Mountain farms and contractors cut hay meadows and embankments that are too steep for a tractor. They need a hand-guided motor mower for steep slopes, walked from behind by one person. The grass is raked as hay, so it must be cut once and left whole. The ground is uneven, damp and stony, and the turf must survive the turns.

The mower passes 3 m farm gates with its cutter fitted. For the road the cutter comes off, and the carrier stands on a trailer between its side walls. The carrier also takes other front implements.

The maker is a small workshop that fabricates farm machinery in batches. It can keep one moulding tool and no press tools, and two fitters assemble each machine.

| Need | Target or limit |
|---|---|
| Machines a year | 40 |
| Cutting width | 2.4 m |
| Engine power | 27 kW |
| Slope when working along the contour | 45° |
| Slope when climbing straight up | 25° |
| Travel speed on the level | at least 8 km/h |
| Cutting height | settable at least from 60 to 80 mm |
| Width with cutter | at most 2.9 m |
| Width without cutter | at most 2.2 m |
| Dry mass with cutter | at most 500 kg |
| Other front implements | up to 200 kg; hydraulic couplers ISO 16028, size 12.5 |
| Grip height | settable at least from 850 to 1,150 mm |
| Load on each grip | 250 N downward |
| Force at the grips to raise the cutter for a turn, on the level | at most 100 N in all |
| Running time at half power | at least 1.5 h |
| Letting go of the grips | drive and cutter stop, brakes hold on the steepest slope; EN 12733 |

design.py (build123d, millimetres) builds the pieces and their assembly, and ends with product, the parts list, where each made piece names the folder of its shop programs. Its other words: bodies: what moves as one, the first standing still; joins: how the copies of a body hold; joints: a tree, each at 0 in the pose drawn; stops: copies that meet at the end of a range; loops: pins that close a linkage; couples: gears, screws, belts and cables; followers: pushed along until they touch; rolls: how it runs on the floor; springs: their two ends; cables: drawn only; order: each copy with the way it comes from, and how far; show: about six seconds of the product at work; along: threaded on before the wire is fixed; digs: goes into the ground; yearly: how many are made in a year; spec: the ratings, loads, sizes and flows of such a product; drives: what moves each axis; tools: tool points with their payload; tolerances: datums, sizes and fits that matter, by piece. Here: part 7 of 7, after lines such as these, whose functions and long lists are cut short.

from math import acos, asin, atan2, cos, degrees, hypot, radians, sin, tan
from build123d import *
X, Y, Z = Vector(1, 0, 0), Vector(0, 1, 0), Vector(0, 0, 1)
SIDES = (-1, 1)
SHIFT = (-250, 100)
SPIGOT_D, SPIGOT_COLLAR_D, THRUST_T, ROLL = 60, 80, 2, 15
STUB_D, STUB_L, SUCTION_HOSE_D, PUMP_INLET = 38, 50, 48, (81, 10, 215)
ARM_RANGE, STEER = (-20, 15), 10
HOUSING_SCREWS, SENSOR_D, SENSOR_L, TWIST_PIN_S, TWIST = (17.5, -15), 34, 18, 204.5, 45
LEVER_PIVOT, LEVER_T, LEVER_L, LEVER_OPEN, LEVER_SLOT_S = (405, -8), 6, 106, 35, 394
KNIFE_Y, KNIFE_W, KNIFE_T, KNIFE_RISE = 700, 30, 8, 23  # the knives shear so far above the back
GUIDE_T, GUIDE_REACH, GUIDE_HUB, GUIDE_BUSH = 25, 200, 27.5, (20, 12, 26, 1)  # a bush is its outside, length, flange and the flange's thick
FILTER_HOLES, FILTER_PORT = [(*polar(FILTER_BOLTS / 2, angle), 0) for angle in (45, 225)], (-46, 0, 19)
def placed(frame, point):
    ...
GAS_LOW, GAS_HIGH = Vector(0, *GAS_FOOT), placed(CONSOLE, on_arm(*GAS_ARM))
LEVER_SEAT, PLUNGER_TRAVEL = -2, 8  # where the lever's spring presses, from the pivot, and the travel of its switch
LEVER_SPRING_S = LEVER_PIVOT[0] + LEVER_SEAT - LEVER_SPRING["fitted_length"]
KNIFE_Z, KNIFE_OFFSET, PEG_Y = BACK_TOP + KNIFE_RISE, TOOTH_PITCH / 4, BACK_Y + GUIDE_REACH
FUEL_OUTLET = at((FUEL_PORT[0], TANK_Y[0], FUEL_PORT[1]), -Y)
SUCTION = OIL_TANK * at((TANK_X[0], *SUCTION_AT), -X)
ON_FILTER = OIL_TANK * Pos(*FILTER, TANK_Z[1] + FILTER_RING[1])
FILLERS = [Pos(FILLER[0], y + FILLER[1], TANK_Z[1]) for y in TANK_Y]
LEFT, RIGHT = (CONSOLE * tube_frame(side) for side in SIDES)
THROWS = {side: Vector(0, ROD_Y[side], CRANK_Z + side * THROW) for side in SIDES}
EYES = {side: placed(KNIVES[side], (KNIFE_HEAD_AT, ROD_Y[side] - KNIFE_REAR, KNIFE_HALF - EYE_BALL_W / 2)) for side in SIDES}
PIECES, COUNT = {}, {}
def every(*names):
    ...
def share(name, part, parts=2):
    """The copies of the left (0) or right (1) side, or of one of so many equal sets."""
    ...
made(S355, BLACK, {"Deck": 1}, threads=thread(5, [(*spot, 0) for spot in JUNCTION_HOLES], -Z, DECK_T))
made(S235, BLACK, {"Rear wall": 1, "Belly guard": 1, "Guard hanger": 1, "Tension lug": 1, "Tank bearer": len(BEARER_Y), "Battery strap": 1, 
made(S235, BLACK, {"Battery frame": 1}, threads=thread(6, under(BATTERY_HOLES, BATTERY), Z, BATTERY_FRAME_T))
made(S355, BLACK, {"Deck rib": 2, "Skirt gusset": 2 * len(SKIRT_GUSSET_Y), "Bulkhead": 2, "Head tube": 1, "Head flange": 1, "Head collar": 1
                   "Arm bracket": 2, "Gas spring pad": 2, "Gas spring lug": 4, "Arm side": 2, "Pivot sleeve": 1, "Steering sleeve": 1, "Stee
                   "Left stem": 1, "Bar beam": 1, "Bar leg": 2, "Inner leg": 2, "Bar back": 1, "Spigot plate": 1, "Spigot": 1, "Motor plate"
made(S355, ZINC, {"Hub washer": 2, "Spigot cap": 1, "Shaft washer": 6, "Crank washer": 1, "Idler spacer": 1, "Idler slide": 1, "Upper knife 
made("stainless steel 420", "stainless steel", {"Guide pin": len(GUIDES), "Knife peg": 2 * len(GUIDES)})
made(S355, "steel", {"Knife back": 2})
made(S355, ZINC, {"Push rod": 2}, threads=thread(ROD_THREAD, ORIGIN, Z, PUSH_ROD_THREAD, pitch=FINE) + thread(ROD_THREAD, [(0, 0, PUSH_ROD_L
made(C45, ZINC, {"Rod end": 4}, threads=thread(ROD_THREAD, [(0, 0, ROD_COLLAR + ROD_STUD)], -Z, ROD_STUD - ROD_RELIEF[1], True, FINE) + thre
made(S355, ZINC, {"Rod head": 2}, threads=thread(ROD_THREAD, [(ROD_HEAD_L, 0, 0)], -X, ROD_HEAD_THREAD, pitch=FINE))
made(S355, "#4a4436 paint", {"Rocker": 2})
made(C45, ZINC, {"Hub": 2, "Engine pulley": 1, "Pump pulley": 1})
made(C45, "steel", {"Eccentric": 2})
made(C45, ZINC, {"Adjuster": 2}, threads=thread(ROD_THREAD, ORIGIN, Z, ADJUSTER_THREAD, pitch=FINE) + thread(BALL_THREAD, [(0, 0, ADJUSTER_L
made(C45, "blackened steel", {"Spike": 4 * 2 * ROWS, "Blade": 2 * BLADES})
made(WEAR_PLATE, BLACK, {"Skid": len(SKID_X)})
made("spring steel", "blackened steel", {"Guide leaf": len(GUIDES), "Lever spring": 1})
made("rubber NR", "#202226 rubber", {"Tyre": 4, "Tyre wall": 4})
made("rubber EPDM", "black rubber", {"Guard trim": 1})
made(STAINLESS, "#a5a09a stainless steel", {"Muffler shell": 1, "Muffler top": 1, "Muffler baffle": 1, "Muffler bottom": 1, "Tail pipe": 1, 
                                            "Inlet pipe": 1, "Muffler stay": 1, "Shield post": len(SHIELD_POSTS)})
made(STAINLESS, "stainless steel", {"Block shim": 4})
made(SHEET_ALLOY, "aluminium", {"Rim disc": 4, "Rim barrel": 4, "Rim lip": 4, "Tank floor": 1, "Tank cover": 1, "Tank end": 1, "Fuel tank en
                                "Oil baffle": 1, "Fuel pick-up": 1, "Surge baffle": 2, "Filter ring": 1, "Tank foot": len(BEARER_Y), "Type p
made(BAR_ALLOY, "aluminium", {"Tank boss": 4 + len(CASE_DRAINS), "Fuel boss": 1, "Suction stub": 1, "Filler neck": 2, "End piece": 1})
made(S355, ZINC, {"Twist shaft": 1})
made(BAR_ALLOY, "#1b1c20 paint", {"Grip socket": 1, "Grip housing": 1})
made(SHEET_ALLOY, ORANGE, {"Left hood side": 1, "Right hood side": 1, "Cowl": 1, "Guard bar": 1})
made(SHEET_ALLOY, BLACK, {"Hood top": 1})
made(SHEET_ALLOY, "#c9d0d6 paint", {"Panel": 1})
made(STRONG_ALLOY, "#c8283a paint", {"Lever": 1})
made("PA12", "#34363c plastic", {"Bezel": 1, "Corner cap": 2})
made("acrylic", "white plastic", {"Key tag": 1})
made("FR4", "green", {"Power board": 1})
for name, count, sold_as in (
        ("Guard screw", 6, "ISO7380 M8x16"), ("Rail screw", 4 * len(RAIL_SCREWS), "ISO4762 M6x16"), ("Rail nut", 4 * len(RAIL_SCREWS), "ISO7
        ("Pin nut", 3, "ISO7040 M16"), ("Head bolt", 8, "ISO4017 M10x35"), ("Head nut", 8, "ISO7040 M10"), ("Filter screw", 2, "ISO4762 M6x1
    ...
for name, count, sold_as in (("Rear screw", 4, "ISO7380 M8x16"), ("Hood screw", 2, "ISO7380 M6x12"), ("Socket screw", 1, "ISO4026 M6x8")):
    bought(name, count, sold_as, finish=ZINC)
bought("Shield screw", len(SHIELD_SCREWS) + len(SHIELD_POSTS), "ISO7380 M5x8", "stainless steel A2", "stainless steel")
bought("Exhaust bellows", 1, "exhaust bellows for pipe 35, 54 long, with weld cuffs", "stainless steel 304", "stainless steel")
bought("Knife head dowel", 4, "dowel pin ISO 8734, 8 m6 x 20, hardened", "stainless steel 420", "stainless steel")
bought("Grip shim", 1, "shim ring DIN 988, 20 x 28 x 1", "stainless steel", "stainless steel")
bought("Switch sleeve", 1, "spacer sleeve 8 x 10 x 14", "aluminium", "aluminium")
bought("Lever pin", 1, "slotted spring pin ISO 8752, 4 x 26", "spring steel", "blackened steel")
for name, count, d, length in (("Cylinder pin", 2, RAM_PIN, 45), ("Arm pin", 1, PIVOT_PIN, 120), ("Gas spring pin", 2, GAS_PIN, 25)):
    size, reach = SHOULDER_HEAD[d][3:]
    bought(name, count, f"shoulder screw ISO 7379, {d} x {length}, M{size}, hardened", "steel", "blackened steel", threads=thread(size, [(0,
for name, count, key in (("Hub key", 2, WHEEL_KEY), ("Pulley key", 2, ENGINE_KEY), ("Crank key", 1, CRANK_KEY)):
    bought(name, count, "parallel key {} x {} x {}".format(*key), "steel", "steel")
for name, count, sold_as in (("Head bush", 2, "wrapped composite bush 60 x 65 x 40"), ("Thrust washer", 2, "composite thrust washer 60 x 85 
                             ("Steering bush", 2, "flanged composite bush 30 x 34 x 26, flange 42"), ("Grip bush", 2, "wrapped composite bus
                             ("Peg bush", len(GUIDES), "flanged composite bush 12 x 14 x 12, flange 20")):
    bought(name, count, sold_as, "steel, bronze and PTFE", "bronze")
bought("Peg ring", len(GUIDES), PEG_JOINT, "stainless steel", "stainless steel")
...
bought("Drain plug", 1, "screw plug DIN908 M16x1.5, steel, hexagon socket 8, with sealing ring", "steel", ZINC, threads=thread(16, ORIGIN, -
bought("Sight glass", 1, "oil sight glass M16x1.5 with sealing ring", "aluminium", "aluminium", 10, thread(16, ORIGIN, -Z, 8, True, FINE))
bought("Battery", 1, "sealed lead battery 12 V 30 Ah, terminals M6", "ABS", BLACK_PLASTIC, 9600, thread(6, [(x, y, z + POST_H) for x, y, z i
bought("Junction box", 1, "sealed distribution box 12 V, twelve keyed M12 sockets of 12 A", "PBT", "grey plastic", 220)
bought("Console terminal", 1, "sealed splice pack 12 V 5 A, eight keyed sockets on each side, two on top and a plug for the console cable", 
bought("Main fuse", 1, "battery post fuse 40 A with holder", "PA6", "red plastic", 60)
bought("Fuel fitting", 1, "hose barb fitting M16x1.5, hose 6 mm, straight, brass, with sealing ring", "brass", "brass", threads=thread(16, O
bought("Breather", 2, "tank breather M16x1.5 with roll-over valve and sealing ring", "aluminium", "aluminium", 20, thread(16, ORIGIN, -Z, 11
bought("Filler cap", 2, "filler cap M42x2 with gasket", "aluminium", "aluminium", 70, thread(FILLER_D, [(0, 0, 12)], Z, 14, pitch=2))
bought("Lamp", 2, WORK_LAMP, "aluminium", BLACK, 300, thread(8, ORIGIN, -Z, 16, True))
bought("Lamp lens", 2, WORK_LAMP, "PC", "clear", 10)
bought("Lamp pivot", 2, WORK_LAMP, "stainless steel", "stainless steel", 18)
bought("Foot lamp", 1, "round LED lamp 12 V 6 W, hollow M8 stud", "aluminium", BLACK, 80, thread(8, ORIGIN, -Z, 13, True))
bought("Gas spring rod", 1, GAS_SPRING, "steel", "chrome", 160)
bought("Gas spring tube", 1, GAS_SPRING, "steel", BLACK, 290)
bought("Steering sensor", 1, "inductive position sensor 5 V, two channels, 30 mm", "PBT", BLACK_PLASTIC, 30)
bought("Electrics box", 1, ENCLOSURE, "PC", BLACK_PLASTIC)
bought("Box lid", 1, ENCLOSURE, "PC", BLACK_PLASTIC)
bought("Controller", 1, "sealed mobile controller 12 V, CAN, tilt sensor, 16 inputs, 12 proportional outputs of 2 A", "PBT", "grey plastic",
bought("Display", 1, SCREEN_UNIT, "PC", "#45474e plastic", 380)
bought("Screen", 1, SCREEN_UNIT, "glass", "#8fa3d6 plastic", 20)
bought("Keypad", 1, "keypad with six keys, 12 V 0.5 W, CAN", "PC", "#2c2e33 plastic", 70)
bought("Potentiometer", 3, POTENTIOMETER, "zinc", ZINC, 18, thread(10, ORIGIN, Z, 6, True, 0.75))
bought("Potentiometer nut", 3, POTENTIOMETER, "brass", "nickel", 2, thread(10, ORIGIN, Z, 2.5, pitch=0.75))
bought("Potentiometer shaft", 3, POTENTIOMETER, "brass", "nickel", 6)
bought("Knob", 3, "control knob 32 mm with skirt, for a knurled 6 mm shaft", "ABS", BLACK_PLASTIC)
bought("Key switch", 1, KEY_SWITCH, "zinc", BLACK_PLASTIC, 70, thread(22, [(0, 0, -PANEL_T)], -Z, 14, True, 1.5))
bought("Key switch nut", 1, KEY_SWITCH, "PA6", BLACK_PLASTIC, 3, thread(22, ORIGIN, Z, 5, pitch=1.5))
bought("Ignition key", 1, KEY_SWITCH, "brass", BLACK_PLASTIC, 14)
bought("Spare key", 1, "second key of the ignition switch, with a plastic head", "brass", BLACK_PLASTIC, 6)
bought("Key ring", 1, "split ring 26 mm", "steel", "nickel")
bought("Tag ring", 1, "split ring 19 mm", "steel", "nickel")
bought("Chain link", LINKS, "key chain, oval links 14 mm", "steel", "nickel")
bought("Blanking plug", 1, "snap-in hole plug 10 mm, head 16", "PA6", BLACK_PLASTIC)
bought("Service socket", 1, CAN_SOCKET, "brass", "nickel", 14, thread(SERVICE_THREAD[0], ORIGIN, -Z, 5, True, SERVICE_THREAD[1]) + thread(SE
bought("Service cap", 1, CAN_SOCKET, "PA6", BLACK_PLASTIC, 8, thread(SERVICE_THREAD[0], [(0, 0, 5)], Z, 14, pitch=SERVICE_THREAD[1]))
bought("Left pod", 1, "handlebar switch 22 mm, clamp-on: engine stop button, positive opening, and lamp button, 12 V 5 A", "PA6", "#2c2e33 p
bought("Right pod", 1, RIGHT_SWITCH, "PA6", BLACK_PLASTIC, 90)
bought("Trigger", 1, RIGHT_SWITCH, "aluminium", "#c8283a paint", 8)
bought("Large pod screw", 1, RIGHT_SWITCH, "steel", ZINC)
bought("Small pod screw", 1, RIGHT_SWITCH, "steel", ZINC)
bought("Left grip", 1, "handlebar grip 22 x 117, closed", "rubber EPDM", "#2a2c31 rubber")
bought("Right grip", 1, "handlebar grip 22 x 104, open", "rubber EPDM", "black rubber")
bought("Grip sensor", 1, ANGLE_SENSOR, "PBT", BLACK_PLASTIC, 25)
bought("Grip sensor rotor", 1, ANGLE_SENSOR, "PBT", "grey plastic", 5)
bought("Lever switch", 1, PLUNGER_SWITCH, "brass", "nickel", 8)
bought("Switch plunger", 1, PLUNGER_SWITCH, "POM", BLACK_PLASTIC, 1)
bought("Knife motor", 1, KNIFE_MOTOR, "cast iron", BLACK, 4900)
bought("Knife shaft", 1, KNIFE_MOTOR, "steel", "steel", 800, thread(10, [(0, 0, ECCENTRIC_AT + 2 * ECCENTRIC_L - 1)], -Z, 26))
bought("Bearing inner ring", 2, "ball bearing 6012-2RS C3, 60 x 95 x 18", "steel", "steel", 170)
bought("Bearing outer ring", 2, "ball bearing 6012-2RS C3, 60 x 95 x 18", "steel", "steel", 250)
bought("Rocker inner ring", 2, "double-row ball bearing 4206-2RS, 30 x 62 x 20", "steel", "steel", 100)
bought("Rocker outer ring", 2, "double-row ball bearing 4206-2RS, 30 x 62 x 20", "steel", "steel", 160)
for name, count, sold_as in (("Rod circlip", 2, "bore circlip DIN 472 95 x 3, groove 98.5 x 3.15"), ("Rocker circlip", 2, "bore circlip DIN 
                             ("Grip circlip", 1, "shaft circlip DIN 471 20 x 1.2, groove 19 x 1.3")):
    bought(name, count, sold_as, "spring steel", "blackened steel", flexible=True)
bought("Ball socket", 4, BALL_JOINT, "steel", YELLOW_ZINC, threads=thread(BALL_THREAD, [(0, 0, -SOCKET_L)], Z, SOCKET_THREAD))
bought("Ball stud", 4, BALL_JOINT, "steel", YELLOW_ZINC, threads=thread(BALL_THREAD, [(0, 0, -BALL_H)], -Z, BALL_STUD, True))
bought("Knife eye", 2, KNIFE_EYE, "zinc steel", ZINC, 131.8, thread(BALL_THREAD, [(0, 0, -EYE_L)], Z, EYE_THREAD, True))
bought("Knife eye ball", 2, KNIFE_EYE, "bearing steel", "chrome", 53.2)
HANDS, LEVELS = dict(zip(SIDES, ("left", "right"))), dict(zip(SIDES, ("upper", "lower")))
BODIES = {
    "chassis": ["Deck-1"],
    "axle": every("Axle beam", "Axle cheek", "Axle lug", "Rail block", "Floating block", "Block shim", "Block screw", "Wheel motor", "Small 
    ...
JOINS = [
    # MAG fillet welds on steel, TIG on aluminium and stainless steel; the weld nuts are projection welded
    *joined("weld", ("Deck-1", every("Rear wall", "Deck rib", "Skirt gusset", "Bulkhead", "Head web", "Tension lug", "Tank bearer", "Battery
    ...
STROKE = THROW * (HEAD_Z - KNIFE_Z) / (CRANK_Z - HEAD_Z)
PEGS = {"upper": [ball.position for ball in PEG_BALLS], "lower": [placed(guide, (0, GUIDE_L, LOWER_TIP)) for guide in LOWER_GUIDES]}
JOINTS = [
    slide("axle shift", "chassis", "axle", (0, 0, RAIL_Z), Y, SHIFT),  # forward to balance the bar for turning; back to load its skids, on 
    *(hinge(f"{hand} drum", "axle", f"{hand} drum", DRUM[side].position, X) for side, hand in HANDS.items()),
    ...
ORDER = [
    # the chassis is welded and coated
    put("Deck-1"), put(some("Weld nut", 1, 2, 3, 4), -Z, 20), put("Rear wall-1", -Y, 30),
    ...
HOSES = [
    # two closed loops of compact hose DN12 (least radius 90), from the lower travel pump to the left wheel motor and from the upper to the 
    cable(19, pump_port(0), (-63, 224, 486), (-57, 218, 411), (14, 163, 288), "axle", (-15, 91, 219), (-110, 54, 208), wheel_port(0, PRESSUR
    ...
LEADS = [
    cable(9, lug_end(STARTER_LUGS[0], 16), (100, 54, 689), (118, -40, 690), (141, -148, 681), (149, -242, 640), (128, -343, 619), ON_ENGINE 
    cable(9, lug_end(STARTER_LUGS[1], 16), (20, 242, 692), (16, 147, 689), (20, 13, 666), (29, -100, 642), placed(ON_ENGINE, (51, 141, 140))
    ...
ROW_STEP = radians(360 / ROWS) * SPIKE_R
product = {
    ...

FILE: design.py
    "pieces": PIECES,
    "bodies": BODIES,
    "joins": JOINS,
    "tolerances": {"together": [["Knife back", "Upper knife head"], ["Knife back", "Lower knife head"]]},  # each head is reamed for its dowels on its own back, and stays with it
    "joints": JOINTS,
    "stops": [*({"joint": "axle shift", "at": end, "between": ["Cylinder rod-1", "Cylinder barrel-1"]} for end in SHIFT),
              *({"joint": "implement roll", "at": -side * ROLL, "between": ["Bar beam-1", f"Roll buffer-{k}"]} for k, side in enumerate(SIDES, 1)),
              *({"joint": "handle height", "at": end, "between": ["Gas spring rod-1", "Gas spring tube-1"]} for end in ARM_RANGE),
              *({"joint": "steering", "at": side * STEER, "between": ["Tongue-1", f"Centring plunger-{k}"]} for k, side in enumerate(SIDES, 1)),
              *({"joint": "speed grip", "at": side * TWIST, "between": ["Twist pin-1", "Grip housing-1"]} for side in SIDES),
              {"joint": "run lever", "at": 0, "between": ["Lever-1", "End piece-1"]}, {"joint": "run lever", "at": LEVER_OPEN, "between": ["Lever-1", "Right grip-1"]}],
    "loops": [*({"between": [f"{hand} rod", "crank"], "at": THROWS[side], "axis": Y} for side, hand in HANDS.items()),
              *({"between": [f"{LEVELS[side]} knife", f"{hand} link"], "type": "ball", "at": EYES[side]} for side, hand in HANDS.items()),
              *({"between": [f"{level} knife", f"{level} guide {k}"], "at": point, "axis": Z} for level in LEVELS.values() for k, point in enumerate(PEGS[level][1:], 2)),
              {"between": ["gas spring tube", "arm"], "at": GAS_HIGH, "axis": X}],
    "couples": [{"follows": "pump", "drive": "engine", "between": ["Engine pulley-1", "Pump pulley-1"], "belt": "Belt-1"},
                {"follows": "idler", "drive": "engine", "between": ["Idler wheel-1", "Engine pulley-1"], "belt": "Belt-1", "crossed": True}],
    "followers": [{"joint": "run switch", "between": ["Switch plunger-1", "Lever-1"], "toward": 1},
                  *({"joint": f"{hand} centring pin", "between": [f"Centring pin-{k}", "Tongue-1"], "toward": 1} for k, hand in enumerate(HANDS.values(), 1))],
    "springs": [{"copy": "Lever spring-1", "from": ["speed grip", placed(RIGHT, (0, 0, LEVER_SPRING_S))], "to": ["lever", placed(RIGHT, (0, 0, LEVER_PIVOT[0] + LEVER_SEAT))]}],
    "rolls": {"along": Y, "wheels": [[f"{hand} drum", *share("Tyre", k), *share("Spike", k)] for k, hand in enumerate(HANDS.values())]},
    "digs": every("Spike"),
    "drives": [*({"joint": f"{hand} drum", "by": [f"Wheel motor-{k}", f"Wheel shaft-{k}"], "rated": 700, "peak": 900, "speed": 510, "brake": True} for k, hand in enumerate(HANDS.values(), 1)),
               {"joint": "axle shift", "by": ["Cylinder barrel-1", "Cylinder rod-1"], "rated": 10000, "peak": 13800, "speed": 50, "brake": True},
               {"joint": "knife crank", "by": ["Knife motor-1", "Knife shaft-1"], "rated": 75, "peak": 86, "speed": 5400},
               {"joint": "engine", "by": ["Engine-1", "Crankshaft-1"], "rated": 72, "peak": 75, "speed": 21600}],
    "tools": [{"on": "Bar beam-1", "at": (0, KNIFE_Y, KNIFE_Z), "payload_kg": 100}],
    "cables": HOSES + LEADS,
    "order": ORDER,
    "show": [{"move": {"implement roll": 0, "run lever": LEVER_OPEN, "handle height": 6, "axle shift": -120, "engine": -1080}, "seconds": 1.2},
             {"move": {"implement roll": 0, "speed grip": 30, "roll": 9 * ROW_STEP, "knife crank": 1800, "engine": -2880}, "seconds": 1.8, "steady": True},
             {"move": {"implement roll": 0, "axle shift": -230, "steering": 8, "roll": 18 * ROW_STEP, "knife crank": 3600, "engine": -4680}, "seconds": 1.8, "steady": True},
             {"move": {"implement roll": 0, "speed grip": 0, "steering": 0, "handle height": -8, "axle shift": 0, "engine": -5760}, "seconds": 1.2},
             {"move": {"implement roll": 0, "run lever": 0, "handle height": 0}, "seconds": 0.6}],
    "spec": {"grams": 500000,
             "size": [2600, None, None], "volts": 12,
             "work": [{"drive": "knife crank", "by": "motor", "out": "upper guide 1", "travel": round(2 * degrees(asin(STROKE / GUIDE_REACH))), "newtons": 1200 * GUIDE_REACH, "rated": 75000}],  # 1200 N along the knife
             "loads": [*({"joint": f"{hand} drum", "newton_metres": 900} for hand in HANDS.values()), {"joint": "knife crank", "newton_metres": 75},
                       *({"on": grip, "newtons": 250, "way": -Z} for grip in ("Left grip-1", "Right grip-1"))],
             "flows": [{"of": "petrol", "bar": 0.1, "in": placed(FILLERS[0], (0, 0, 8)), "out": placed(FUEL_OUTLET, (0, 0, 20)), "bore": 4},
                       {"of": "hydraulic oil", "bar": 0.1, "in": placed(ON_FILTER, Vector(FILTER_PORT) + X * 4), "out": placed(SUCTION, (0, 0, STUB_L - 4)), "bore": 18}]},
}
